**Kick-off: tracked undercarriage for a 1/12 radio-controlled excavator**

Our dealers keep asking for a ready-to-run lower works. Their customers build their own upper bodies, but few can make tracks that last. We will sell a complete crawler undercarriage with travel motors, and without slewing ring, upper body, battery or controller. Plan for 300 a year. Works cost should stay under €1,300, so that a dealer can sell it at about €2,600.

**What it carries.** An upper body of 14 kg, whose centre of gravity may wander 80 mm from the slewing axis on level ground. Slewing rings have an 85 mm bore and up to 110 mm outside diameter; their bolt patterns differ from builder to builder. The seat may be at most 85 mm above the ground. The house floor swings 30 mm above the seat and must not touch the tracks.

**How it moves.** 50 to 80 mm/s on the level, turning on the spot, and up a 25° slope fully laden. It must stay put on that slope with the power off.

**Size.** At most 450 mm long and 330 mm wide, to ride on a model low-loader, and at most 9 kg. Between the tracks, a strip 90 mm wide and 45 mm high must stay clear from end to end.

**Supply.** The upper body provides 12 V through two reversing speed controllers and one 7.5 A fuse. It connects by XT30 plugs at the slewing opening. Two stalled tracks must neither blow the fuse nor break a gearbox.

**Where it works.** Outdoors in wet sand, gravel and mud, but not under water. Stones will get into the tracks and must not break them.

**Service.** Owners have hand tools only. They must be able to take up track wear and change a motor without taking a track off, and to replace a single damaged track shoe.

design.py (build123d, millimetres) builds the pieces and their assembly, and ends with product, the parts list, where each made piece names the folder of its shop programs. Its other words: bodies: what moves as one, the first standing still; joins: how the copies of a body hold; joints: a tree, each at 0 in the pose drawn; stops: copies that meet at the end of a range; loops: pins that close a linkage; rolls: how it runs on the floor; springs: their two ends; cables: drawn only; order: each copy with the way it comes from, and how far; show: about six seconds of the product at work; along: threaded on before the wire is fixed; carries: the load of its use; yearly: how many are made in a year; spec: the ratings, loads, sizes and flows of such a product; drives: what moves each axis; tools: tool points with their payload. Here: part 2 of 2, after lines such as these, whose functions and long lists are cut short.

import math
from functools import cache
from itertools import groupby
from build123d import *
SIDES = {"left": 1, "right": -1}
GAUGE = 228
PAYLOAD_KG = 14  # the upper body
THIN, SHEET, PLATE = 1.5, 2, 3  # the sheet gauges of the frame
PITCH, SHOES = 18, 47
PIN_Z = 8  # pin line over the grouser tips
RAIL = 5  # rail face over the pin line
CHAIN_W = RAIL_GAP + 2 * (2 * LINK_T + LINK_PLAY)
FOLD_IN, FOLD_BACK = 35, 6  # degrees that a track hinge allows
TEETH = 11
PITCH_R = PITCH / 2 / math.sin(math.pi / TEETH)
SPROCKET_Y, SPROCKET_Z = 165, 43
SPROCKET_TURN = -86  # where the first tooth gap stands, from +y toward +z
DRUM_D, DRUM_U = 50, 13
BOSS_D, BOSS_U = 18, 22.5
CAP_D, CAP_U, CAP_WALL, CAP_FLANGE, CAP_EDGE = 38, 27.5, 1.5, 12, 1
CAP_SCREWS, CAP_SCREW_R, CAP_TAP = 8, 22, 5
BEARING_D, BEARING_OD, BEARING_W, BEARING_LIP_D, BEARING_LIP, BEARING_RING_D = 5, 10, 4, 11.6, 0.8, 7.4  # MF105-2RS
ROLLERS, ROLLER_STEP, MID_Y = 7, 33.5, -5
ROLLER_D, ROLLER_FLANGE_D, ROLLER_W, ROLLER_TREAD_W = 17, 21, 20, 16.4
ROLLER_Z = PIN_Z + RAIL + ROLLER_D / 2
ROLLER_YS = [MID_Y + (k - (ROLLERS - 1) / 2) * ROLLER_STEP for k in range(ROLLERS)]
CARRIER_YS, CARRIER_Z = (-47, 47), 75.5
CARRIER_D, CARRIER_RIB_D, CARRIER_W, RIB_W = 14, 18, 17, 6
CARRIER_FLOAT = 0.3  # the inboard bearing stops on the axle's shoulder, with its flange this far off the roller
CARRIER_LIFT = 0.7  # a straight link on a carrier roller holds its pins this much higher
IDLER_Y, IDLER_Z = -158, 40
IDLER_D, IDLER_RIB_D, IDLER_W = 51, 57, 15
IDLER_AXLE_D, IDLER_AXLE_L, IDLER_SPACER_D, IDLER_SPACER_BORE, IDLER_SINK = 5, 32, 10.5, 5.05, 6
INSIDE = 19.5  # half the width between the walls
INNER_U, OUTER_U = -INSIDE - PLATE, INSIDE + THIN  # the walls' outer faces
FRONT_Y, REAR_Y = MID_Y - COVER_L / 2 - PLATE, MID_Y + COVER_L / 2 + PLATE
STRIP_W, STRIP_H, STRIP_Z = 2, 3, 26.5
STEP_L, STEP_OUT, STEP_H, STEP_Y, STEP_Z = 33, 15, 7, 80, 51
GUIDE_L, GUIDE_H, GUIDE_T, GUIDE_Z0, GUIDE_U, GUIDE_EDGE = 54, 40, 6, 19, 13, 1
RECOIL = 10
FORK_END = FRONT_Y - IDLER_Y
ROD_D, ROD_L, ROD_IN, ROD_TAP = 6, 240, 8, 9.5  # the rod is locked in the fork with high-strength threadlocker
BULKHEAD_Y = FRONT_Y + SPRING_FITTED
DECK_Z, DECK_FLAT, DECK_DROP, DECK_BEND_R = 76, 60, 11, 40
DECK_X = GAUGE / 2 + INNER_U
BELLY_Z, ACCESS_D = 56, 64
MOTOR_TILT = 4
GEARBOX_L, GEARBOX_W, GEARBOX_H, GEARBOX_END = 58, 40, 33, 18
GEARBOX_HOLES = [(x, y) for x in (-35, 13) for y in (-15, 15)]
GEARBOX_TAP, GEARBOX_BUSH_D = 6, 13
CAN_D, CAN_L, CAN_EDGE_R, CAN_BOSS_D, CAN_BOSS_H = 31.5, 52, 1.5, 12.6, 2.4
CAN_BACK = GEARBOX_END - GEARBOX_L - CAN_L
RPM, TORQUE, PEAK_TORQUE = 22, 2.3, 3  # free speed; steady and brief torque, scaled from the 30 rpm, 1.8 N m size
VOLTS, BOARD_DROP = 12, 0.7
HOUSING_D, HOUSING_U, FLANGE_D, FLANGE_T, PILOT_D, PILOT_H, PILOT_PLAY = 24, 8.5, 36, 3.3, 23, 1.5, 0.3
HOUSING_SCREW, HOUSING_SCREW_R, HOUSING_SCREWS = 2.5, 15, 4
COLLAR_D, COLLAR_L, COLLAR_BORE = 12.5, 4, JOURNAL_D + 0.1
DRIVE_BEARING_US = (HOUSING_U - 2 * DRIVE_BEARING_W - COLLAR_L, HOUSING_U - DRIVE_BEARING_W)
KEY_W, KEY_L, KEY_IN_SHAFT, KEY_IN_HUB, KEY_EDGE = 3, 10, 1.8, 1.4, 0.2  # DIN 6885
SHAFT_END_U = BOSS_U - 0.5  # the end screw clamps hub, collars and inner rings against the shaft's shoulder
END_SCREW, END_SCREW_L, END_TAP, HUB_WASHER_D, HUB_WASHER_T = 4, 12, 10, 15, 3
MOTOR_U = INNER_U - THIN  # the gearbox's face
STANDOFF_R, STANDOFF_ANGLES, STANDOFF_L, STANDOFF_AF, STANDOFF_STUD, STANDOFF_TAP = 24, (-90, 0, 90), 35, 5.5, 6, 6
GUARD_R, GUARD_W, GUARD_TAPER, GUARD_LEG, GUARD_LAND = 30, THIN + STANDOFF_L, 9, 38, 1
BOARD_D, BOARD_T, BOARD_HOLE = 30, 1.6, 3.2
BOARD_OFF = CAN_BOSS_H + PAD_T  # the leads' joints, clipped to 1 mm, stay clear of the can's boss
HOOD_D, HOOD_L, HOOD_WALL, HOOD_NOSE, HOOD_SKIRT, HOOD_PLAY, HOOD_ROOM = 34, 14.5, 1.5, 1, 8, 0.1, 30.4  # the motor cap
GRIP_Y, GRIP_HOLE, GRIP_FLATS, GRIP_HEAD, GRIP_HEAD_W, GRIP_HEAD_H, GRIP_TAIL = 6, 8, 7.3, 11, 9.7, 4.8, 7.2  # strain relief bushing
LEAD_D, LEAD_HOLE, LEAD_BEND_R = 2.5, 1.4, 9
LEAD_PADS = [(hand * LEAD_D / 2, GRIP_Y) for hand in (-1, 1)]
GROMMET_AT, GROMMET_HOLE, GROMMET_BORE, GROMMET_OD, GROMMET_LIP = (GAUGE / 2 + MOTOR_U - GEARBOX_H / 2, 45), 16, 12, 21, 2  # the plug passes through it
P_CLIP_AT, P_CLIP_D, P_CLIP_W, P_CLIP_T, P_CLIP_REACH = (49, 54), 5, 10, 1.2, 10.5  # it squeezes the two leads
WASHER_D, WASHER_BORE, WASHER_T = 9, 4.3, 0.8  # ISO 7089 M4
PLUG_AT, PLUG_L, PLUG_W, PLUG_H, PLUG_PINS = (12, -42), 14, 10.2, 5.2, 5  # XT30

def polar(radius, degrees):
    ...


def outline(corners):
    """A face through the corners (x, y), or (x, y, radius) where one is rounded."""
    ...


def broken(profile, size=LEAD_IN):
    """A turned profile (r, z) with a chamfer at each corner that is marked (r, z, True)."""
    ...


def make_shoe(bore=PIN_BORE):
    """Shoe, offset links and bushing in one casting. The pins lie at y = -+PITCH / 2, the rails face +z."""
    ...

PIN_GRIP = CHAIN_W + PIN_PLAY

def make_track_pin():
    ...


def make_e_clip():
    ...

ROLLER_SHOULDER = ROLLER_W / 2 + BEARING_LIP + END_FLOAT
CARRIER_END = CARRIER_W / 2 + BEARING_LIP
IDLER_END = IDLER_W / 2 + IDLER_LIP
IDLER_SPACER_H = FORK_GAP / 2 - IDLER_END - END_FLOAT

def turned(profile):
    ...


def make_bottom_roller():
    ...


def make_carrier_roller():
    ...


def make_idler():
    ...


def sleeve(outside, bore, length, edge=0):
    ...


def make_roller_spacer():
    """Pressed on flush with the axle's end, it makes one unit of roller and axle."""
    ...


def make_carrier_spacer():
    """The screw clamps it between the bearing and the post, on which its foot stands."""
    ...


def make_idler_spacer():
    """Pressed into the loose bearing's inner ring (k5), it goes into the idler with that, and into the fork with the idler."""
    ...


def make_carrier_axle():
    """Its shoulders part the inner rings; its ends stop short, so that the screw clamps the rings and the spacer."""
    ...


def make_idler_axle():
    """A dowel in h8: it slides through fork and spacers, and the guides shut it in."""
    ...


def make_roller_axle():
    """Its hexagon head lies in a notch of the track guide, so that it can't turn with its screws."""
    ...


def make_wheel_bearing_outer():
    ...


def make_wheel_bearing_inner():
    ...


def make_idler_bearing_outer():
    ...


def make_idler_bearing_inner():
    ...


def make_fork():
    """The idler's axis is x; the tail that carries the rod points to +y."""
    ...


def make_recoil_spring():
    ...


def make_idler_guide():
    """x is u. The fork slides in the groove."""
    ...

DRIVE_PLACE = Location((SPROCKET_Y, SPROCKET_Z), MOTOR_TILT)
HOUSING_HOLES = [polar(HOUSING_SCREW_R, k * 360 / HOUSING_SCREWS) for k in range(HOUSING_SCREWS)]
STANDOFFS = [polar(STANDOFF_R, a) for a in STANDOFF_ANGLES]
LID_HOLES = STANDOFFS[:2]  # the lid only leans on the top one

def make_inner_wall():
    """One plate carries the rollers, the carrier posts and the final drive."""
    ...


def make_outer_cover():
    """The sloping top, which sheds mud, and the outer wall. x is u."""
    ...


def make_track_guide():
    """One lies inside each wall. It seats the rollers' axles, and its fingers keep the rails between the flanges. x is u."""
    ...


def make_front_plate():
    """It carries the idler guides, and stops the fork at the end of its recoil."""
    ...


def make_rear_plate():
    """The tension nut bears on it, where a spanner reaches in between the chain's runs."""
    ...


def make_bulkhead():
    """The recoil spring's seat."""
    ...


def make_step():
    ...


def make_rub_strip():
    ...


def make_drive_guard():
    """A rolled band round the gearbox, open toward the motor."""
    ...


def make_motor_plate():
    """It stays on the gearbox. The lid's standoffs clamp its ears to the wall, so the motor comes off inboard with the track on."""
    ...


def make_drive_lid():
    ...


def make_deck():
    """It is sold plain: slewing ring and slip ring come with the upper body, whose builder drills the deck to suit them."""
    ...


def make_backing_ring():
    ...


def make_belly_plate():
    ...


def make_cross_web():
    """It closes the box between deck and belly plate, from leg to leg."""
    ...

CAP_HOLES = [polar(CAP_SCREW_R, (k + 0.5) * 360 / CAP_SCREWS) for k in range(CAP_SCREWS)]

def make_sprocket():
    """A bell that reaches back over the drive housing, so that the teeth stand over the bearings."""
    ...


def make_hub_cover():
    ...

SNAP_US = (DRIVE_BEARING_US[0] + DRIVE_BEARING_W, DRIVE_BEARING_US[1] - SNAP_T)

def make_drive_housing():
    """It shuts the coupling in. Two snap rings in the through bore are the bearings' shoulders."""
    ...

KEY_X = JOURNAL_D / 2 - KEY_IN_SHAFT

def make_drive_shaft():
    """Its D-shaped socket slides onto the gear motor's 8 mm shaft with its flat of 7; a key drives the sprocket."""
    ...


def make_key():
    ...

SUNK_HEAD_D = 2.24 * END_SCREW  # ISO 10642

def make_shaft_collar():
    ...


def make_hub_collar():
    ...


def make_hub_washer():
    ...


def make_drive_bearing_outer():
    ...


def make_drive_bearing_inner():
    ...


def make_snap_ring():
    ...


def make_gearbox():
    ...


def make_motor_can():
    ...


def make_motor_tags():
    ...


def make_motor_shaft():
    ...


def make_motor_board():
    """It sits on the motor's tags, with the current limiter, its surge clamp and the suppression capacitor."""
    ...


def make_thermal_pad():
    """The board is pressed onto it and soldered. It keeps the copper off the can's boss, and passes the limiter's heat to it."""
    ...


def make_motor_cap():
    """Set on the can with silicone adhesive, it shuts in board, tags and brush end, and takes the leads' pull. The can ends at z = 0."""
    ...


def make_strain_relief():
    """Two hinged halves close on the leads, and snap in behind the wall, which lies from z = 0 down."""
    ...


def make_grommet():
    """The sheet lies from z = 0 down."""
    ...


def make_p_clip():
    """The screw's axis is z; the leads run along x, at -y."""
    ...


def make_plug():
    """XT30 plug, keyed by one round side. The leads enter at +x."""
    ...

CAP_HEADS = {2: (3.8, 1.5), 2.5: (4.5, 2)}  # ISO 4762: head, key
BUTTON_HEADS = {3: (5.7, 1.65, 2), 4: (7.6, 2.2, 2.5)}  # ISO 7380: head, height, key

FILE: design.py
def screw(d, length, head, key):
    """head: its half section, from the shank round to the axis."""
    top = head[-1][1]
    with BuildPart() as piece:
        with BuildSketch(Plane.XZ):
            add(outline([(0, -length), (0.38 * d, -length), (d / 2, 0.12 * d - length), (d / 2, 0), *head]))
        revolve(axis=Axis.Z)
        with BuildSketch(Plane.XY.offset(top)):
            RegularPolygon(key / 2, 6, major_radius=False)
        extrude(amount=-0.55 * key, mode=Mode.SUBTRACT)
    return piece.part


def make_cap_screw(d, length):
    head, key = CAP_HEADS[d]
    return screw(d, length, [(head / 2, 0), (head / 2, 0.9 * d), (0.45 * head, d), (0, d)], key)


def make_button_screw(d, length):
    head, high, key = BUTTON_HEADS[d]
    return screw(d, length, [(head / 2, 0), (head / 2, 0.15 * high), (0.36 * head, 0.8 * high, d / 2), (0.22 * head, high), (0, high)], key)


def make_flange_screw(d, length):
    head, high, key = BUTTON_HEADS[d]
    return screw(d, length, [(1.15 * d, 0), (1.15 * d, 0.23 * d), (0.45 * head, 0.23 * d), (0.33 * head, 0.85 * high), (0.22 * head, high), (0, high)], key)


def make_end_screw():
    """The top of its countersunk head lies at z = 0."""
    with BuildPart() as piece:
        with BuildSketch(Plane.XZ):
            add(outline(broken([(0, -END_SCREW_L), (END_SCREW / 2, -END_SCREW_L, True), (END_SCREW / 2, (END_SCREW - SUNK_HEAD_D) / 2), (SUNK_HEAD_D / 2, 0), (0, 0)], 0.4)))
        revolve(axis=Axis.Z)
        with BuildSketch():
            RegularPolygon(2.5 / 2, 6, major_radius=False)
        extrude(amount=-1.5, mode=Mode.SUBTRACT)
    return piece.part


def make_rod():
    return turned(broken([(0, 0), (ROD_D / 2, 0), (ROD_D / 2, -ROD_L, True), (0, -ROD_L)], 0.7))


def make_nut(d, flats, high, collar=0):
    with BuildPart() as nut:
        Cylinder(0.58 * flats, high, align=(Align.CENTER, Align.CENTER, Align.MIN))
        chamfer(nut.edges().filter_by(GeomType.CIRCLE), 0.07 * flats)
        with BuildSketch():
            RegularPolygon(flats / 2, 6, major_radius=False)
        extrude(amount=high, mode=Mode.INTERSECT)
        if collar:
            with Locations((0, 0, high + collar / 2)):
                Cone(0.47 * flats, 0.4 * flats, collar)
        Hole(d / 2)
    return nut.part


def make_standoff():
    with BuildPart() as standoff:
        with BuildSketch():
            RegularPolygon(STANDOFF_AF / 2, 6, major_radius=False)
        extrude(amount=STANDOFF_L)
        Cylinder(3 / 2, STANDOFF_STUD, align=(Align.CENTER, Align.CENTER, Align.MAX))
        with Locations((0, 0, STANDOFF_L)):
            Hole(3 / 2, STANDOFF_TAP)
    return standoff.part


# ---------------------------------------------------------------- the run of the chain


def pin_line(slack):
    """The closed line of the pins as arcs and straights (length, y, z, heading, radius), from the sprocket on."""
    wheels = [
        (SPROCKET_Y, SPROCKET_Z, PITCH_R),
        *[(y, CARRIER_Z, CARRIER_D / 2 + RAIL + CARRIER_LIFT) for y in CARRIER_YS[::-1]],
        (IDLER_Y - slack, IDLER_Z, PITCH_R),
        (ROLLER_YS[0] - PITCH, ROLLER_Z, ROLLER_Z - PIN_Z),
        (ROLLER_YS[-1] + PITCH, ROLLER_Z, ROLLER_Z - PIN_Z),
    ]
    runs = []
    for (y0, z0, r0), (y1, z1, r1) in zip(wheels, wheels[1:] + wheels[:1]):
        apart = math.hypot(y1 - y0, z1 - z0)
        runs.append((math.atan2(z1 - z0, y1 - y0) - math.asin((r1 - r0) / apart), math.sqrt(apart**2 - (r1 - r0) ** 2)))
    line = []
    for (y, z, r), (came, _), (heading, length) in zip(wheels, runs[-1:] + runs, runs):
        line.append((r * ((heading - came) % math.tau), y, z, came, r))
        line.append((length, y + r * math.sin(heading), z - r * math.cos(heading), heading, 0))
    return line


def point_on(line, distance):
    distance %= sum(piece[0] for piece in line)
    for length, y, z, heading, r in line:
        if distance <= length:
            break
        distance -= length
    if r:
        return y + r * math.sin(heading + distance / r), z - r * math.cos(heading + distance / r)
    return y + distance * math.cos(heading), z + distance * math.sin(heading)


@cache
def chain(turn):
    """(y, z, heading) at each shoe's pin with the sprocket turned so far. The first shoe's bushing lies in the first tooth gap."""
    slack = 0
    for _ in range(5):
        line = pin_line(slack)
        start = distance = PITCH_R * (math.radians(SPROCKET_TURN + 90 + turn) - line[0][3])
        pins = []
        for _ in range(SHOES):
            pins.append(point_on(line, distance))
            distance += PITCH
            for _ in range(3):
                distance += PITCH - math.dist(pins[-1], point_on(line, distance))
        slack += (distance - start - sum(piece[0] for piece in line)) / 2
    return [(*a, math.degrees(math.atan2(b[1] - a[1], b[0] - a[0]))) for a, b in zip(pins[-1:] + pins, pins)]


def fold(degrees):
    return (degrees + 180) % 360 - 180


LINKS = chain(0)
BENDS = [fold(link[2] - before[2]) for before, link in zip(LINKS[-1:] + LINKS, LINKS)]

# ---------------------------------------------------------------- places


def across(side, u, y, z, turn=0, way=1):
    """A place whose z points outward (way = -1: inward), and whose x is turned from +y toward +z."""
    return Location(Plane(origin=(side * (GAUGE / 2 + u), y, z), x_dir=(0, *polar(1, turn)), z_dir=(side * way, 0, 0)))


def upright(side, u, y, z=0, way=1):
    """A place whose x points outward (way = -1: inward)."""
    return Location((side * (GAUGE / 2 + u), y, z), (0, 0, 90 - 90 * side * way))


def lengthwise(side, y, way=1):
    """A place on the tensioner's axis, its z toward the rear."""
    return Location((side * GAUGE / 2, y, IDLER_Z), (-90 * way, 0, 0))


def on_drive(side, u, at, way=1):
    """A place at a point of the gearbox's face."""
    y, z, _ = (DRIVE_PLACE * Pos(*at)).position
    return across(side, u, y, z, MOTOR_TILT, way)


def on_shaft(side, u=0):
    return across(side, u, SPROCKET_Y, SPROCKET_Z, SPROCKET_TURN)


def on_can(side, z=0):
    """A place on the motor's axis, so far ahead of its can; y is up."""
    return on_drive(side, MOTOR_U, (0, 0)) * Location((CAN_BACK - z, 0, -GEARBOX_H / 2), (0, -90, 0)) * Rot(0, 0, 90 - 90 * side)


BOTH = tuple(SIDES.values())
ROLLER_AT = [(s, y, ROLLER_Z) for s in BOTH for y in ROLLER_YS]
CARRIER_AT = [(s, y, CARRIER_Z) for s in BOTH for y in CARRIER_YS]
IDLER_AT = [(s, IDLER_Y, IDLER_Z) for s in BOTH]
WHEELS = [(*at, {1: width / 2, -1: width / 2 + off}) for group, width, off in ((ROLLER_AT, ROLLER_W, 0), (CARRIER_AT, CARRIER_W, CARRIER_FLOAT)) for at in group]
FLOOR_Z = BELLY_Z + THIN

if __name__ == "__main__":
    shoe, track_pin, e_clip = make_shoe(), make_track_pin(), make_e_clip()
    cross_web, inner_wall, outer_cover = make_cross_web(), make_inner_wall(), make_outer_cover()
    front_plate, rear_plate, bulkhead, idler_guide = make_front_plate(), make_rear_plate(), make_bulkhead(), make_idler_guide()
    step, rub_strip, track_guide = make_step(), make_rub_strip(), make_track_guide()
    drive_guard, drive_lid, motor_plate, standoff = make_drive_guard(), make_drive_lid(), make_motor_plate(), make_standoff()
    bottom_roller, roller_axle, roller_spacer = make_bottom_roller(), make_roller_axle(), make_roller_spacer()
    carrier_roller, carrier_axle, carrier_spacer = make_carrier_roller(), make_carrier_axle(), make_carrier_spacer()
    idler, idler_axle, idler_spacer = make_idler(), make_idler_axle(), make_idler_spacer()
    wheel_outer, wheel_inner, idler_outer, idler_inner = make_wheel_bearing_outer(), make_wheel_bearing_inner(), make_idler_bearing_outer(), make_idler_bearing_inner()
    fork, rod, recoil_spring, rod_nut = make_fork(), make_rod(), make_recoil_spring(), make_nut(6, 10, 5.2, 1.8)
    sprocket, hub_cover, drive_housing, drive_shaft = make_sprocket(), make_hub_cover(), make_drive_housing(), make_drive_shaft()
    shaft_collar, drive_outer, drive_inner, snap_ring = make_shaft_collar(), make_drive_bearing_outer(), make_drive_bearing_inner(), make_snap_ring()
    hub_collar, key, hub_washer, end_screw = make_hub_collar(), make_key(), make_hub_washer(), make_end_screw()
    gearbox, motor_can, motor_tags, motor_shaft = make_gearbox(), make_motor_can(), make_motor_tags(), make_motor_shaft()
    thermal_pad, motor_board, motor_cap, strain_relief = make_thermal_pad(), make_motor_board(), make_motor_cap(), make_strain_relief()
    grommet, p_clip, plug = make_grommet(), make_p_clip(), make_plug()
    roller_screw, lid_screw, motor_screw, clip_screw = make_button_screw(3, 8), make_button_screw(3, 6), make_button_screw(4, 6), make_button_screw(4, 10)
    cover_screw, housing_screw, carrier_screw = make_cap_screw(2, 16), make_cap_screw(HOUSING_SCREW, 6), make_flange_screw(3, 35)
    carrier_nut, clip_nut, clip_washer = make_nut(3, 5.5, 2.4), make_nut(4, 7, 3.2, 1.8), sleeve(WASHER_D, WASHER_BORE, WASHER_T)

    assembly = Compound(children=[
        Location() * make_deck(),  # Deck-1
        Pos(0, 0, DECK_Z - SHEET - PLATE) * make_backing_ring(),  # Backing ring-1
        Pos(0, 0, BELLY_Z) * make_belly_plate(),  # Belly plate-1
        *[Rot(0, 0, turn) * cross_web for turn in (0, 180)],  # Cross web
        *[Pos(s * (DECK_X + PLATE / 2), 0, 0) * inner_wall for s in BOTH],  # Inner wall
        *[upright(s, 0, MID_Y) * outer_cover for s in BOTH],  # Outer cover
        *[upright(s, 0, FRONT_Y + PLATE / 2) * front_plate for s in BOTH],  # Front plate
        *[upright(s, 0, REAR_Y - PLATE / 2) * rear_plate for s in BOTH],  # Rear plate
        *[upright(s, 0, BULKHEAD_Y + PLATE / 2) * bulkhead for s in BOTH],  # Bulkhead
        *[upright(s, 0, FRONT_Y - GUIDE_L / 2, 0, way) * idler_guide for s in BOTH for way in (1, -1)],  # Idler guide
        *[upright(s, OUTER_U, MID_Y + y, STEP_Z) * step for s in BOTH for y in (-STEP_Y, STEP_Y)],  # Step
        *[upright(s, OUTER_U + STRIP_W / 2, MID_Y, STRIP_Z) * rub_strip for s in BOTH],  # Rub strip
        *[upright(s, 0, MID_Y, 0, way) * track_guide for s in BOTH for way in (1, -1)],  # Track guide
        *[on_drive(s, INNER_U - GUARD_W / 2, (0, 0)) * drive_guard for s in BOTH],  # Drive guard
        *[on_drive(s, INNER_U - GUARD_W - THIN / 2, (0, 0), s) * drive_lid for s in BOTH],  # Drive lid
        *[on_drive(s, MOTOR_U, at, -1) * standoff for s in BOTH for at in STANDOFFS],  # Standoff
        *[on_drive(s, INNER_U - GUARD_W - THIN, at, -1) * lid_screw for s in BOTH for at in LID_HOLES],  # Lid screw
        *[across(s, 0, y, z) * bottom_roller for s, y, z in ROLLER_AT],  # Bottom roller
        *[across(s, 0, y, z, 90) * roller_axle for s, y, z in ROLLER_AT],  # Roller axle
        *[across(s, ROLLER_SHOULDER, y, z) * roller_spacer for s, y, z in ROLLER_AT],  # Roller spacer
        *[across(s, u, y, z, 0, way) * roller_screw for s, y, z in ROLLER_AT for u, way in ((OUTER_U, 1), (INNER_U, -1))],  # Roller screw
        *[across(s, 0, y, z) * carrier_roller for s, y, z in CARRIER_AT],  # Carrier roller
        *[across(s, 0, y, z) * carrier_axle for s, y, z in CARRIER_AT],  # Carrier axle
        *[across(s, -INSIDE, y, z) * carrier_spacer for s, y, z in CARRIER_AT],  # Carrier spacer
        *[across(s, CARRIER_END, y, z) * carrier_screw for s, y, z in CARRIER_AT],  # Carrier screw
        *[across(s, INNER_U, y, z, 0, -1) * carrier_nut for s, y, z in CARRIER_AT],  # Carrier nut
        *[across(s, 0, y, z) * idler for s, y, z in IDLER_AT],  # Idler
        *[across(s, -IDLER_AXLE_L / 2, y, z) * idler_axle for s, y, z in IDLER_AT],  # Idler axle
        *[across(s, way * (IDLER_END + IDLER_SPACER_H), y, z, 0, -way) * idler_spacer for s, y, z in IDLER_AT for way in (1, -1)],  # Idler spacer
        *[across(s, way * IDLER_W / 2, y, z, 0, way) * idler_outer for s, y, z in IDLER_AT for way in (1, -1)],  # Idler bearing outer
        *[across(s, way * IDLER_END, y, z, 0, -way) * idler_inner for s, y, z in IDLER_AT for way in (1, -1)],  # Idler bearing inner
        *[across(s, way * u, y, z, 0, way) * wheel_outer for s, y, z, flanges in WHEELS for way, u in flanges.items()],  # Wheel bearing outer
        *[across(s, way * (u + BEARING_LIP), y, z, 0, -way) * wheel_inner for s, y, z, flanges in WHEELS for way, u in flanges.items()],  # Wheel bearing inner
        *[Pos(s * GAUGE / 2, y, z) * fork for s, y, z in IDLER_AT],  # Fork
        *[lengthwise(s, FRONT_Y - ROD_IN + ROD_L) * rod for s in BOTH],  # Tension rod
        *[lengthwise(s, FRONT_Y) * recoil_spring for s in BOTH],  # Recoil spring
        *[lengthwise(s, REAR_Y) * rod_nut for s in BOTH],  # Rod nut
        *[on_drive(s, 0, (0, 0)) * drive_housing for s in BOTH],  # Drive housing
        *[on_drive(s, FLANGE_T - INSIDE, at) * housing_screw for s in BOTH for at in HOUSING_HOLES],  # Housing screw
        *[on_shaft(s, u) * snap_ring for s in BOTH for u in SNAP_US],  # Snap ring
        *[on_shaft(s, u) * drive_outer for s in BOTH for u in DRIVE_BEARING_US],  # Drive bearing outer
        *[on_shaft(s, u) * drive_inner for s in BOTH for u in DRIVE_BEARING_US],  # Drive bearing inner
        *[on_shaft(s) * drive_shaft for s in BOTH],  # Drive shaft
        *[on_shaft(s, DRIVE_BEARING_US[1] - COLLAR_L) * shaft_collar for s in BOTH],  # Shaft collar
        *[on_shaft(s, HOUSING_U) * hub_collar for s in BOTH],  # Hub collar
        *[on_shaft(s, SHAFT_END_U - KEY_L / 2) * Location((KEY_X, 0, 0), (0, 90, 0)) * key for s in BOTH],  # Key
        *[on_shaft(s) * sprocket for s in BOTH],  # Sprocket
        *[on_shaft(s, BOSS_U) * hub_washer for s in BOTH],  # Hub washer
        *[on_shaft(s, BOSS_U + HUB_WASHER_T) * end_screw for s in BOTH],  # End screw
        *[on_shaft(s) * hub_cover for s in BOTH],  # Hub cover
        *[on_shaft(s, DRUM_U + CAP_FLANGE) * Pos(*at) * cover_screw for s in BOTH for at in CAP_HOLES],  # Cover screw
        *[on_drive(s, MOTOR_U, (0, 0)) * gearbox for s in BOTH],  # Gearbox
        *[on_drive(s, MOTOR_U, (0, 0)) * motor_can for s in BOTH],  # Motor can
        *[on_drive(s, MOTOR_U, (0, 0)) * motor_tags for s in BOTH],  # Motor tags
        *[on_shaft(s, MOTOR_U) * motor_shaft for s in BOTH],  # Motor shaft
        *[on_drive(s, MOTOR_U, (0, 0)) * motor_plate for s in BOTH],  # Motor plate
        *[on_drive(s, INNER_U, at) * motor_screw for s in BOTH for at in GEARBOX_HOLES],  # Motor screw
        *[on_can(s, CAN_BOSS_H) * thermal_pad for s in BOTH],  # Thermal pad
        *[on_can(s, BOARD_OFF) * motor_board for s in BOTH],  # Motor board
        *[on_can(s) * motor_cap for s in BOTH],  # Motor cap
        *[on_can(s, HOOD_L) * Pos(0, GRIP_Y) * strain_relief for s in BOTH],  # Strain relief
        *[Pos(s * GROMMET_AT[0], GROMMET_AT[1], FLOOR_Z) * grommet for s in BOTH],  # Grommet
        *[Pos(s * P_CLIP_AT[0], P_CLIP_AT[1], FLOOR_Z) * p_clip for s in BOTH],  # P-clip
        *[Location((s * P_CLIP_AT[0], P_CLIP_AT[1], BELLY_Z), (180, 0, 0)) * clip_screw for s in BOTH],  # Clip screw
        *[Pos(s * P_CLIP_AT[0], P_CLIP_AT[1], FLOOR_Z + 2 * P_CLIP_T) * clip_washer for s in BOTH],  # Clip washer
        *[Pos(s * P_CLIP_AT[0], P_CLIP_AT[1], FLOOR_Z + 2 * P_CLIP_T + WASHER_T) * clip_nut for s in BOTH],  # Clip nut
        *[Location((s * PLUG_AT[0], PLUG_AT[1], FLOOR_Z), (0, 0, 90 - 90 * s)) * plug for s in BOTH],  # Plug
        *[Location((s * GAUGE / 2, y, z), (a, 0, 0)) * Pos(0, PITCH / 2, 0) * shoe for s in BOTH for y, z, a in LINKS],  # Shoe
        *[across(s, CHAIN_W / 2, y, z, a) * track_pin for s in BOTH for y, z, a in LINKS],  # Track pin
        *[across(s, CHAIN_W / 2 - PIN_GRIP, y, z, a - 90, -1) * e_clip for s in BOTH for y, z, a in LINKS],  # E-clip
    ])

# ---------------------------------------------------------------- the product

UP, DOWN, FRONT, REAR, AXLE = [0, 0, 1], [0, 0, -1], [0, -1, 0], [0, 1, 0], [1, 0, 0]
MOTOR = "worm gear motor 12 V 22 rpm, 2.3 N m, 1.2 A, 58 x 40, shaft 8 mm"
WHEEL_BEARING = "sealed flanged ball bearing MF105-2RS, 5 x 10 x 4"
IDLER_BEARING = "sealed flanged ball bearing F688-2RS, 8 x 16 x 5"
DRIVE_BEARING = "sealed ball bearing 6800-2RS, 10 x 19 x 5"


def made(material, finish, *names):
    return {name: {"folder": name.lower().replace(" ", "_"), "material": material, "finish": finish} for name in names}


def thread(d, pitch, start, end, male=False):
    return {"male": male, "d": d, "pitch": pitch, "from": start, "to": end}


PIECES = {
    **made("mild steel S235", "black paint", "Deck", "Backing ring", "Belly plate", "Cross web", "Inner wall", "Outer cover", "Front plate", "Rear plate", "Bulkhead", "Idler guide", "Step", "Rub strip", "Track guide", "Drive guard"),
    **made("aluminium 5052-H32", "black paint", "Drive lid"),
    **made("aluminium 5052-H32", "aluminium", "Motor plate"),
    **made("cast steel", "blackened steel", "Shoe"),
    **made("stainless steel 304", "stainless steel", "Track pin"),
    **made("free-cutting steel 11SMnPb30", "blackened steel", "Bottom roller", "Carrier roller", "Roller axle", "Carrier axle", "Hub washer"),
    **made("steel C45", "blackened steel", "Sprocket", "Drive shaft"),
    **made("brass C360", "brass", "Roller spacer", "Carrier spacer", "Idler spacer", "Shaft collar", "Hub collar"),
    **made("aluminium 6061-T6", "black anodised", "Idler", "Hub cover", "Drive housing", "Motor cap"),
    "Fork": {"folder": "fork", "material": "aluminium 6061-T6", "finish": "aluminium", "threads": [thread(ROD_D, 1, [0, FORK_END, 0], [0, FORK_END - ROD_TAP, 0])]},
    **made("spring steel", "spring steel", "Recoil spring"),
    **made("FR4", "black plastic", "Motor board"),
    "Gearbox": {"bought": MOTOR, "finish": "zinc steel", "material": "zinc", "grams": 230, "threads": [thread(4, 0.7, [x, y, 0], [x, y, -GEARBOX_TAP]) for x, y in GEARBOX_HOLES]},
    "Motor can": {"bought": MOTOR, "finish": "nickel", "material": "steel", "grams": 160},
    "Motor tags": {"bought": MOTOR, "finish": "brass", "material": "brass", "grams": 0.2},
    "Motor shaft": {"bought": MOTOR, "finish": "steel", "material": "steel", "grams": 18},
    "Wheel bearing outer": {"bought": WHEEL_BEARING, "finish": "steel", "material": "steel", "grams": 0.9},
    "Wheel bearing inner": {"bought": WHEEL_BEARING, "finish": "steel", "material": "steel", "grams": 0.6},
    "Idler bearing outer": {"bought": IDLER_BEARING, "finish": "steel", "material": "steel", "grams": 3},
    "Idler bearing inner": {"bought": IDLER_BEARING, "finish": "steel", "material": "steel", "grams": 1.4},
    "Drive bearing outer": {"bought": DRIVE_BEARING, "finish": "steel", "material": "steel", "grams": 3.6},
    "Drive bearing inner": {"bought": DRIVE_BEARING, "finish": "steel", "material": "steel", "grams": 1.9},
    "Snap ring": {"bought": "snap ring for bores SB 19, 1.2 thick, groove 19.6 x 1.3", "finish": "blackened steel", "material": "spring steel", "grams": 0.85, "flexible": True},
    "Key": {"bought": "square-ended parallel key DIN6885 B 3 x 3 x 10, steel C45", "finish": "steel", "material": "steel", "grams": 0.71},
    "E-clip": {"bought": "DIN6799 1.9"},
    "Idler axle": {"bought": "ISO2338 5x32"},
    "Tension rod": {"bought": "ROD M6x240"},
    "Rod nut": {"bought": "ISO7040 M6"},
    "Roller screw": {"bought": "ISO7380 M3x8", "finish": "stainless steel"},
    "Carrier screw": {"bought": "flanged button head screw ISO 7380-2 M3 x 35", "finish": "stainless steel", "material": "stainless steel", "grams": 2, "threads": [thread(3, 0.5, [0, 0, 0], [0, 0, -35], True)]},
    "Carrier nut": {"bought": "ISO4032 M3", "finish": "blackened steel"},
    "Cover screw": {"bought": "ISO4762 M2x16", "finish": "stainless steel"},
    "Housing screw": {"bought": "ISO4762 M2.5x6", "finish": "blackened steel"},
    "Motor screw": {"bought": "ISO7380 M4x6", "finish": "blackened steel"},
    "Lid screw": {"bought": "ISO7380 M3x6", "finish": "blackened steel"},
    "End screw": {"bought": "ISO10642 M4x12", "finish": "blackened steel"},
    "Clip screw": {"bought": "ISO7380 M4x10", "finish": "stainless steel"},
    "Clip washer": {"bought": "ISO7089 M4", "finish": "stainless steel"},
    "Clip nut": {"bought": "ISO10511 M4", "finish": "stainless steel"},
    "Standoff": {"bought": "hexagon standoff M3 x 35 + 6, male and female", "finish": "brass", "material": "brass", "grams": 7.5,
                 "threads": [thread(3, 0.5, [0, 0, 0], [0, 0, -STANDOFF_STUD], True), thread(3, 0.5, [0, 0, STANDOFF_L], [0, 0, STANDOFF_L - STANDOFF_TAP])]},
    "Grommet": {"bought": "rubber grommet for a 16 mm hole, 16 x 12, 1.5 mm panel", "finish": "black rubber", "material": "rubber", "grams": 1.38, "flexible": True},
    "Thermal pad": {"bought": "self-adhesive insulating thermal pad 8 x 8 x 2, 3 W/m K", "finish": "grey rubber", "material": "silicone", "grams": 0.3},
    "Strain relief": {"bought": "strain relief bushing, hole 8 x 7.3, flat cord 5 x 2.6", "finish": "black plastic", "material": "PA6", "grams": 0.56},
    "P-clip": {"bought": "nylon P-clip 5 mm, 10 wide, M4, black", "finish": "black plastic", "material": "PA6", "grams": 0.6, "flexible": True},
    "Plug": {"bought": "XT30 plug, 2 poles, 15 A", "finish": "black plastic", "material": "PA6", "grams": 1},
}


def of(side, name, count=1):
    """The copies of a piece on one side, which has so many of it."""
    return [f"{name}-{k + 1 + count * (side < 0)}" for k in range(count)]


def one(side, name):
    return of(side, name)[0]


def in_pairs(copies):
    return list(zip(copies[::2], copies[1::2]))


def wheels(side):
    """(name, copy, its place, its two outer rings, its two inner rings) of each wheel that the chain turns."""
    names = [*(f"roller {k + 1}" for k in range(ROLLERS)), "front carrier", "rear carrier"]
    copies = [*of(side, "Bottom roller", ROLLERS), *of(side, "Carrier roller", 2)]
    places = [(k, [s * GAUGE / 2, y, z]) for k, (s, y, z, _) in enumerate(WHEELS) if s == side]
    rollers = [(name, copy, at, *[[f"Wheel bearing {ring}-{2 * k + j}" for j in (1, 2)] for ring in ("outer", "inner")]) for name, copy, (k, at) in zip(names, copies, places)]
    return [*rollers, ("idler", one(side, "Idler"), [side * GAUGE / 2, IDLER_Y, IDLER_Z], *[of(side, f"Idler bearing {ring}", 2) for ring in ("outer", "inner")])]


def bodies(hand, side):
    links = zip(of(side, "Shoe", SHOES), of(side, "Track pin", SHOES), of(side, "E-clip", SHOES))
    return {
        f"{hand} sprocket": [*(one(side, n) for n in ("Sprocket", "Drive shaft", "Motor shaft", "Shaft collar", "Hub collar", "Key", "Hub washer", "End screw", "Hub cover")), *of(side, "Drive bearing inner", 2), *of(side, "Cover screw", CAP_SCREWS)],
        f"{hand} fork": [*(one(side, n) for n in ("Fork", "Tension rod", "Rod nut", "Idler axle")), *of(side, "Idler spacer", 2), *of(side, "Idler bearing inner", 2)],
        **{f"{hand} {name}": [copy, *outer] for name, copy, _, outer, _ in wheels(side)},
        **{f"{hand} shoe {k + 1}": list(copies) for k, copies in enumerate(links)},
    }


def joins(side):
    """The frame is TIG-welded in a jig, over gauge bars in the rollers' places, and coated as one."""
    wall, cover, front = one(side, "Inner wall"), one(side, "Outer cover"), one(side, "Front plate")
    seams = [
        *[(wall, other) for other in ("Deck-1", "Belly plate-1", "Cross web-1", "Cross web-2", cover, one(side, "Drive guard"))],
        *[(one(side, plate), other) for plate in ("Front plate", "Rear plate", "Bulkhead") for other in (wall, cover)],
        *[(guide, front) for guide in of(side, "Idler guide", 2)],
        *zip(of(side, "Track guide", 2), (cover, wall)),
        *[(fitting, cover) for fitting in (*of(side, "Step", 2), one(side, "Rub strip"))],
        *[(one(side, "Cross web"), other) for other in ("Deck-1", "Belly plate-1")],
    ]
    return [
        *[[a, b, "weld"] for a, b in seams],
        *[[ring, copy, "press"] for _, copy, _, outer, _ in wheels(side) for ring in outer],
        *[[ring, one(side, "Drive housing"), "press"] for ring in of(side, "Drive bearing outer", 2)],
        *[[spacer, axle, "press"] for spacer, axle in zip(of(side, "Roller spacer", ROLLERS), of(side, "Roller axle", ROLLERS))],
        *[[spacer, ring, "press"] for spacer, ring in zip(of(side, "Idler spacer", 2), of(side, "Idler bearing inner", 2))],
        [one(side, "Thermal pad"), one(side, "Motor can"), "glue"],  # by its own adhesive
        [one(side, "Motor board"), one(side, "Motor tags"), "solder"],
        [one(side, "Motor cap"), one(side, "Motor can"), "glue"],
        [one(side, "Strain relief"), one(side, "Motor cap"), "snap"],
        [one(side, "Plug"), "Belly plate-1", "rests"],  # on its leads, until the upper body is plugged in
    ]


def hinge(name, on, moves, at, **more):
    return {"name": name, "type": "hinge", "on": on, "moves": moves, "at": at, "axis": AXLE, **more}


def joints(hand, side):
    x = side * GAUGE / 2
    return [
        hinge(f"{hand} sprocket", "frame", f"{hand} sprocket", [x, SPROCKET_Y, SPROCKET_Z]),
        # In use the nut is let out by 2.4, which takes up the pins' play; drawn with the pins centred
        {"name": f"{hand} recoil", "type": "slide", "on": "frame", "moves": f"{hand} fork", "at": [x, IDLER_Y, IDLER_Z], "axis": REAR, "range": [0, RECOIL]},
        *[hinge(f"{hand} {name}", f"{hand} fork" if name == "idler" else "frame", f"{hand} {name}", at) for name, _, at, _, _ in wheels(side)],
        # No shoe is pinned to the sprocket: its teeth take each bushing in turn. This hinge is one bushing in its gap
        hinge(f"{hand} link 1", f"{hand} sprocket", f"{hand} shoe 1", [x, *LINKS[1][:2]], limp=True, range=[-180 / TEETH, 20]),
        *[hinge(f"{hand} link {k + 1}", f"{hand} shoe {k}", f"{hand} shoe {k + 1}", [x, *LINKS[k][:2]], limp=True, range=[-FOLD_BACK - BENDS[k], FOLD_IN - BENDS[k]]) for k in range(1, SHOES)],
    ]

# Supply: one rail a motor, 12 V (11.1 V battery), 1.2 A at the rated torque. Each comes from a reversing speed controller
# in the upper body, behind its main switch, fail-safe receiver and a 7.5 A fuse, down to an XT30 plug (15 A) under the deck
# opening. A red and a black lead of 0.75 mm2 (12 A) run from the plug, with 100 mm to spare, through a P-clip, a grommet and
# the motor cap's strain relief to the motor board. There a DRV8871 passes polarity and pulses on to the motor's tags, and
# chops the current at 1.5 A: a stalled track gets the gearbox's 3 N m, and not the 9.6 N m of the motor's 5 A.
# The board's diode bridge returns nothing to the battery, so an SMAJ18A takes what the motor gives back as it is reversed.
# The worm holds; there is no brake, encoder or sensor.
def leads(side):
    # Both rise straight from the cap into the belly, 40 over the ground; none is left hanging loose
    (x, y), inward, cables = GROMMET_AT, [-side, 0, 0], []
    for finish, pad, way in zip(("red plastic", "black plastic"), LEAD_PADS, (-side, side)):
        start, out = (on_can(side, z) * Pos(*pad) for z in (BOARD_OFF + BOARD_T, HOOD_L + GRIP_HEAD_H))
        beside = way * LEAD_D / 2
        in_clip = (P_CLIP_AT[1] - P_CLIP_REACH + beside, FLOOR_Z + P_CLIP_T + P_CLIP_D / 2)
        through = [
            *[(place.position, place.z_axis.direction) for place in (start, out)],
            ((side * (x + beside), y, out.position.Z + LEAD_BEND_R), UP),
            ((side * (x + beside), y, BELLY_Z - GROMMET_LIP), UP),
            ((side * (x + beside - LEAD_BEND_R), y + beside, BELLY_Z - GROMMET_LIP + LEAD_BEND_R), inward),
            *[((side * (P_CLIP_AT[0] + end * P_CLIP_W / 2), *in_clip), inward) for end in (1, -1)],
            ((side * (P_CLIP_AT[0] - P_CLIP_W / 2 - LEAD_BEND_R - beside), P_CLIP_AT[1] - P_CLIP_REACH - LEAD_BEND_R, in_clip[1]), FRONT),
            ((side * (PLUG_AT[0] + PLUG_L / 2), PLUG_AT[1] + way * PLUG_PINS / 2, FLOOR_Z + PLUG_H / 2), inward),
        ]
        cables.append({"d": LEAD_D, "finish": finish, "through": [["frame", list(at), list(heading)] for at, heading in through]})
    return cables


def put(copies, way=None, travel=40):
    step = {"put": [copies] if isinstance(copies, str) else list(copies)}
    return {**step, "from": list(way), "travel": travel} if way else step


def group(name, *steps):
    return {"group": name, "steps": list(steps)}


def side_frame_steps(hand, side):
    out, inside = [side, 0, 0], [-side, 0, 0]
    outer_guide, inner_guide = of(side, "Track guide", 2)
    return [
        group(f"{hand} cover", put(one(side, "Outer cover")), put(outer_guide, inside, 20)),
        group(f"{hand} frame",
              put(one(side, "Inner wall")),
              put(inner_guide, out, 20),
              put([one(side, n) for n in ("Front plate", "Rear plate", "Bulkhead")], out, 60),
              put(f"@{hand} cover", out, 60),
              put(of(side, "Idler guide", 2), FRONT),
              put([*of(side, "Step", 2), one(side, "Rub strip")], out),
              put(one(side, "Drive guard"), inside)),
        put(f"@{hand} frame", out, 80),
    ]


def wheel_steps(hand, side):
    out, inside = [side, 0, 0], [-side, 0, 0]

    def with_bearings(k, *between):
        _, copy, _, outer, inner = wheels(side)[k]
        return [put(copy), put([outer[0], inner[0]], out, 20), *between, put([outer[1], inner[1]], inside, 20)]

    ends = {f"{hand} idler's outboard bearing": out, f"{hand} idler's inboard bearing": inside}
    bearings = zip(ends.items(), *(of(side, f"Idler {n}", 2) for n in ("spacer", "bearing outer", "bearing inner")))
    steps = [
        *[group(name, put(rings), put(spacer, way, 20)) for (name, way), spacer, *rings in bearings],
        group(f"{hand} idler", put(one(side, "Idler")), *[put(f"@{name}", way, 20) for name, way in ends.items()]),
        group(f"{hand} tensioner",
              put(one(side, "Fork")),
              put(f"@{hand} idler", FRONT, 60),
              put(one(side, "Idler axle"), out),
              put(one(side, "Tension rod"), REAR, 20),
              put(one(side, "Recoil spring"), REAR, ROD_L)),
        put(f"@{hand} tensioner", FRONT, ROD_L + 10),  # a clamp pushes it home against the spring until the nut is on
        put(one(side, "Rod nut"), REAR, 20),
    ]
    rollers = zip(of(side, "Roller axle", ROLLERS), of(side, "Roller spacer", ROLLERS), in_pairs(of(side, "Roller screw", 2 * ROLLERS)))
    for k, (axle, spacer, screws) in enumerate(rollers):
        steps += [
            group(f"{hand} roller {k + 1}", *with_bearings(k), put(axle, inside), put(spacer, out, 20)),
            put(f"@{hand} roller {k + 1}", DOWN),
            put(screws[1], inside, 20),
            put(screws[0], out, 20),
        ]
    carriers = zip(*(of(side, f"Carrier {n}", 2) for n in ("axle", "spacer", "screw", "nut")))
    for k, (axle, spacer, screw, nut) in enumerate(carriers):
        steps += [
            group(f"{hand} carrier {k + 1}", *with_bearings(ROLLERS + k, put(axle, inside)), put(spacer, inside, 20), put(screw, out, 50)),
            put(f"@{hand} carrier {k + 1}", out, 60),
            {"put": [nut], "path": [[-side * 6, 0, 0], [0, 0, 20]]},
        ]
    return steps


def drive_steps(hand, side):
    out, inside, ahead = [side, 0, 0], [-side, 0, 0], [0, *polar(-1, MOTOR_TILT)]
    rings, outer, inner = (of(side, n, 2) for n in ("Snap ring", "Drive bearing outer", "Drive bearing inner"))
    return [
        group(f"{hand} final drive",
              put(one(side, "Drive housing")),
              put(rings[0], inside), put(rings[1], out),
              put([outer[0], inner[0]], inside),
              put(one(side, "Drive shaft"), inside, 60),
              put(one(side, "Shaft collar"), out),
              put([outer[1], inner[1]], out)),
        put(f"@{hand} final drive", out, 60),
        put(of(side, "Housing screw", HOUSING_SCREWS), out, 50),
        *[put(one(side, n), out) for n in ("Hub collar", "Key", "Sprocket", "Hub washer", "End screw", "Hub cover")],
        put(of(side, "Cover screw", CAP_SCREWS), out, 20),
        group(f"{hand} motor",
              put([one(side, n) for n in ("Gearbox", "Motor can", "Motor tags", "Motor shaft")]),
              put(one(side, "Motor plate"), out, 20),
              put(of(side, "Motor screw", len(GEARBOX_HOLES)), out, 20),
              *[put(one(side, n), ahead, 30) for n in ("Thermal pad", "Motor board", "Motor cap", "Strain relief")]),
        put(f"@{hand} motor", inside, 55),  # the sprocket is turned until the socket finds the flat
        put(of(side, "Standoff", len(STANDOFFS)), inside, 45),
        put(one(side, "Drive lid"), inside, 20),
        put(of(side, "Lid screw", len(LID_HOLES)), inside, 20),
    ]


def wiring_steps(hand, side):
    def through_opening(name, lift, x, y):
        return {"put": [one(side, name)], "path": [[0, 0, lift], [-side * x, -y, 0], [0, 0, 30]]}

    return [
        put(one(side, "Grommet"), DOWN, 20),
        through_opening("Plug", 1, 0, PLUG_AT[1]),  # it comes up through the grommet, on the motor's leads
        through_opening("P-clip", 1, *P_CLIP_AT),
        through_opening("Clip washer", 1, *P_CLIP_AT),
        through_opening("Clip nut", 1, *P_CLIP_AT),
        put(one(side, "Clip screw"), DOWN, 20),
    ]


MASTER = 23  # this pin closes the chain, on the top run behind the idler, where both its ends lie free
CHAIN_END = range(MASTER, 31)
CHAIN_BODY = [k % SHOES for k in range(CHAIN_END.stop, MASTER + SHOES)]


def track_steps(hand, side):
    """The chain is pinned complete on the bench, wound round the wheels, and closed with one pin."""
    shoes, pins, clips = (of(side, n, SHOES) for n in ("Shoe", "Track pin", "E-clip"))

    def hooked(ks):
        return [put(shoes[ks[0]]), *[put(shoes[k], [0, *polar(1, LINKS[k][2] - BENDS[k] / 2)], 20) for k in ks[1:]]]

    def pinned(ks):
        """The pins go in from outside, and their clips are pushed on from the rail's side."""
        alike = groupby(ks, lambda k: round(LINKS[k][2]) % 360)
        return [put([pins[k] for k in ks], [side, 0, 0]), *[put([clips[k] for k in run], [0, *polar(1, heading + 90)], 6) for heading, run in alike]]

    return [
        group(f"{hand} chain's end", *hooked(CHAIN_END), *pinned(CHAIN_END[1:])),
        group(f"{hand} chain", *hooked(CHAIN_BODY), put(f"@{hand} chain's end", FRONT, 70), *pinned(CHAIN_BODY)),
        {"put": [f"@{hand} chain"], "in_place": "wound"},
        *pinned([MASTER]),
    ]


def running(hand, side, turn):
    """The joints of one side with its sprocket turned so far."""
    swung = [fold(now[2] - drawn[2]) for now, drawn in zip(chain(turn), LINKS)]
    treads = [*[ROLLER_D] * ROLLERS, CARRIER_D, CARRIER_D, IDLER_D]
    return {
        f"{hand} sprocket": turn,
        **{f"{hand} {wheel[0]}": turn * PITCH * TEETH / (math.pi * d) for wheel, d in zip(wheels(side), treads)},
        **{f"{hand} link {k + 1}": fold(now - before) for k, (now, before) in enumerate(zip(swung, [turn, *swung]))},
    }


def show():
    beat, left, right, steps = 8, 0, 0, []
    for to_left, to_right, beats in ((1, 1, 20), (-1, -1, 10), (1, -1, 10), (-1, 1, 10), (-1, -1, 10)):
        for _ in range(beats):
            left, right = left + beat * to_left, right + beat * to_right
            move = {**running("left", 1, left), **running("right", -1, right), "roll": (left + right) / 2 * PITCH * TEETH / 360}
            steps.append({"move": {name: round(value, 3) for name, value in move.items()}, "seconds": 0.1, "steady": True})
    return steps


product = {
    "name": "Crawler undercarriage of a 1/12 excavator",
    "yearly": 300,
    "pieces": PIECES,
    "bodies": {"frame": ["Deck-1"], **{name: copies for side in SIDES.items() for name, copies in bodies(*side).items()}},
    "joins": [["Backing ring-1", "Deck-1", "weld"], *[join for side in BOTH for join in joins(side)]],
    "joints": [joint for side in SIDES.items() for joint in joints(*side)],
    "stops": [{"joint": f"{hand} recoil", "at": at, "between": [one(side, a), one(side, b)]} for hand, side in SIDES.items() for at, a, b in ((0, "Rod nut", "Rear plate"), (RECOIL, "Fork", "Front plate"))],
    "loops": [{"between": [f"{hand} shoe {SHOES}", f"{hand} shoe 1"], "at": [side * GAUGE / 2, *LINKS[0][:2]], "axis": AXLE} for hand, side in SIDES.items()],
    "springs": [{"copy": one(side, "Recoil spring"), "from": ["frame", [side * GAUGE / 2, BULKHEAD_Y, IDLER_Z]], "to": [f"{hand} fork", [side * GAUGE / 2, FRONT_Y, IDLER_Z]]} for hand, side in SIDES.items()],
    "drives": [{"joint": f"{hand} sprocket", "by": [one(side, "Gearbox"), one(side, "Motor shaft")], "rated": TORQUE, "peak": PEAK_TORQUE, "speed": round(RPM * 6 * (1 - BOARD_DROP / VOLTS))} for hand, side in SIDES.items()],
    "tools": [{"on": "Deck-1", "at": [0, 0, DECK_Z], "payload_kg": PAYLOAD_KG}],
    "carries": [{"on": ["Deck-1"], "newtons": 10 * PAYLOAD_KG}],
    "rolls": {"along": FRONT, "wheels": []},  # it lays its tracks, and no wheel touches the floor
    "cables": [cable for side in BOTH for cable in leads(side)],
    "order": [  # every screw without a lock nut takes medium threadlocker
        put("Belly plate-1"),
        put(["Cross web-1", "Cross web-2"], UP),
        group("deck", put("Deck-1"), put("Backing ring-1", DOWN)),
        put("@deck", UP),
        *[step for side in SIDES.items() for step in side_frame_steps(*side)],
        *[step for stage in (wheel_steps, drive_steps, wiring_steps, track_steps) for side in SIDES.items() for step in stage(*side)],
    ],
    "show": show(),
    "spec": {
        "grams": 6800,
        "volts": VOLTS,
        "loads": [  # the peak torque; half the laden weight on one roller, idler or step
            {"joint": "left sprocket", "newton_metres": PEAK_TORQUE},
            *[{"on": one(1, name), "newtons": 110, "way": UP} for name in ("Bottom roller", "Idler", "Step")],
        ],
    },
}
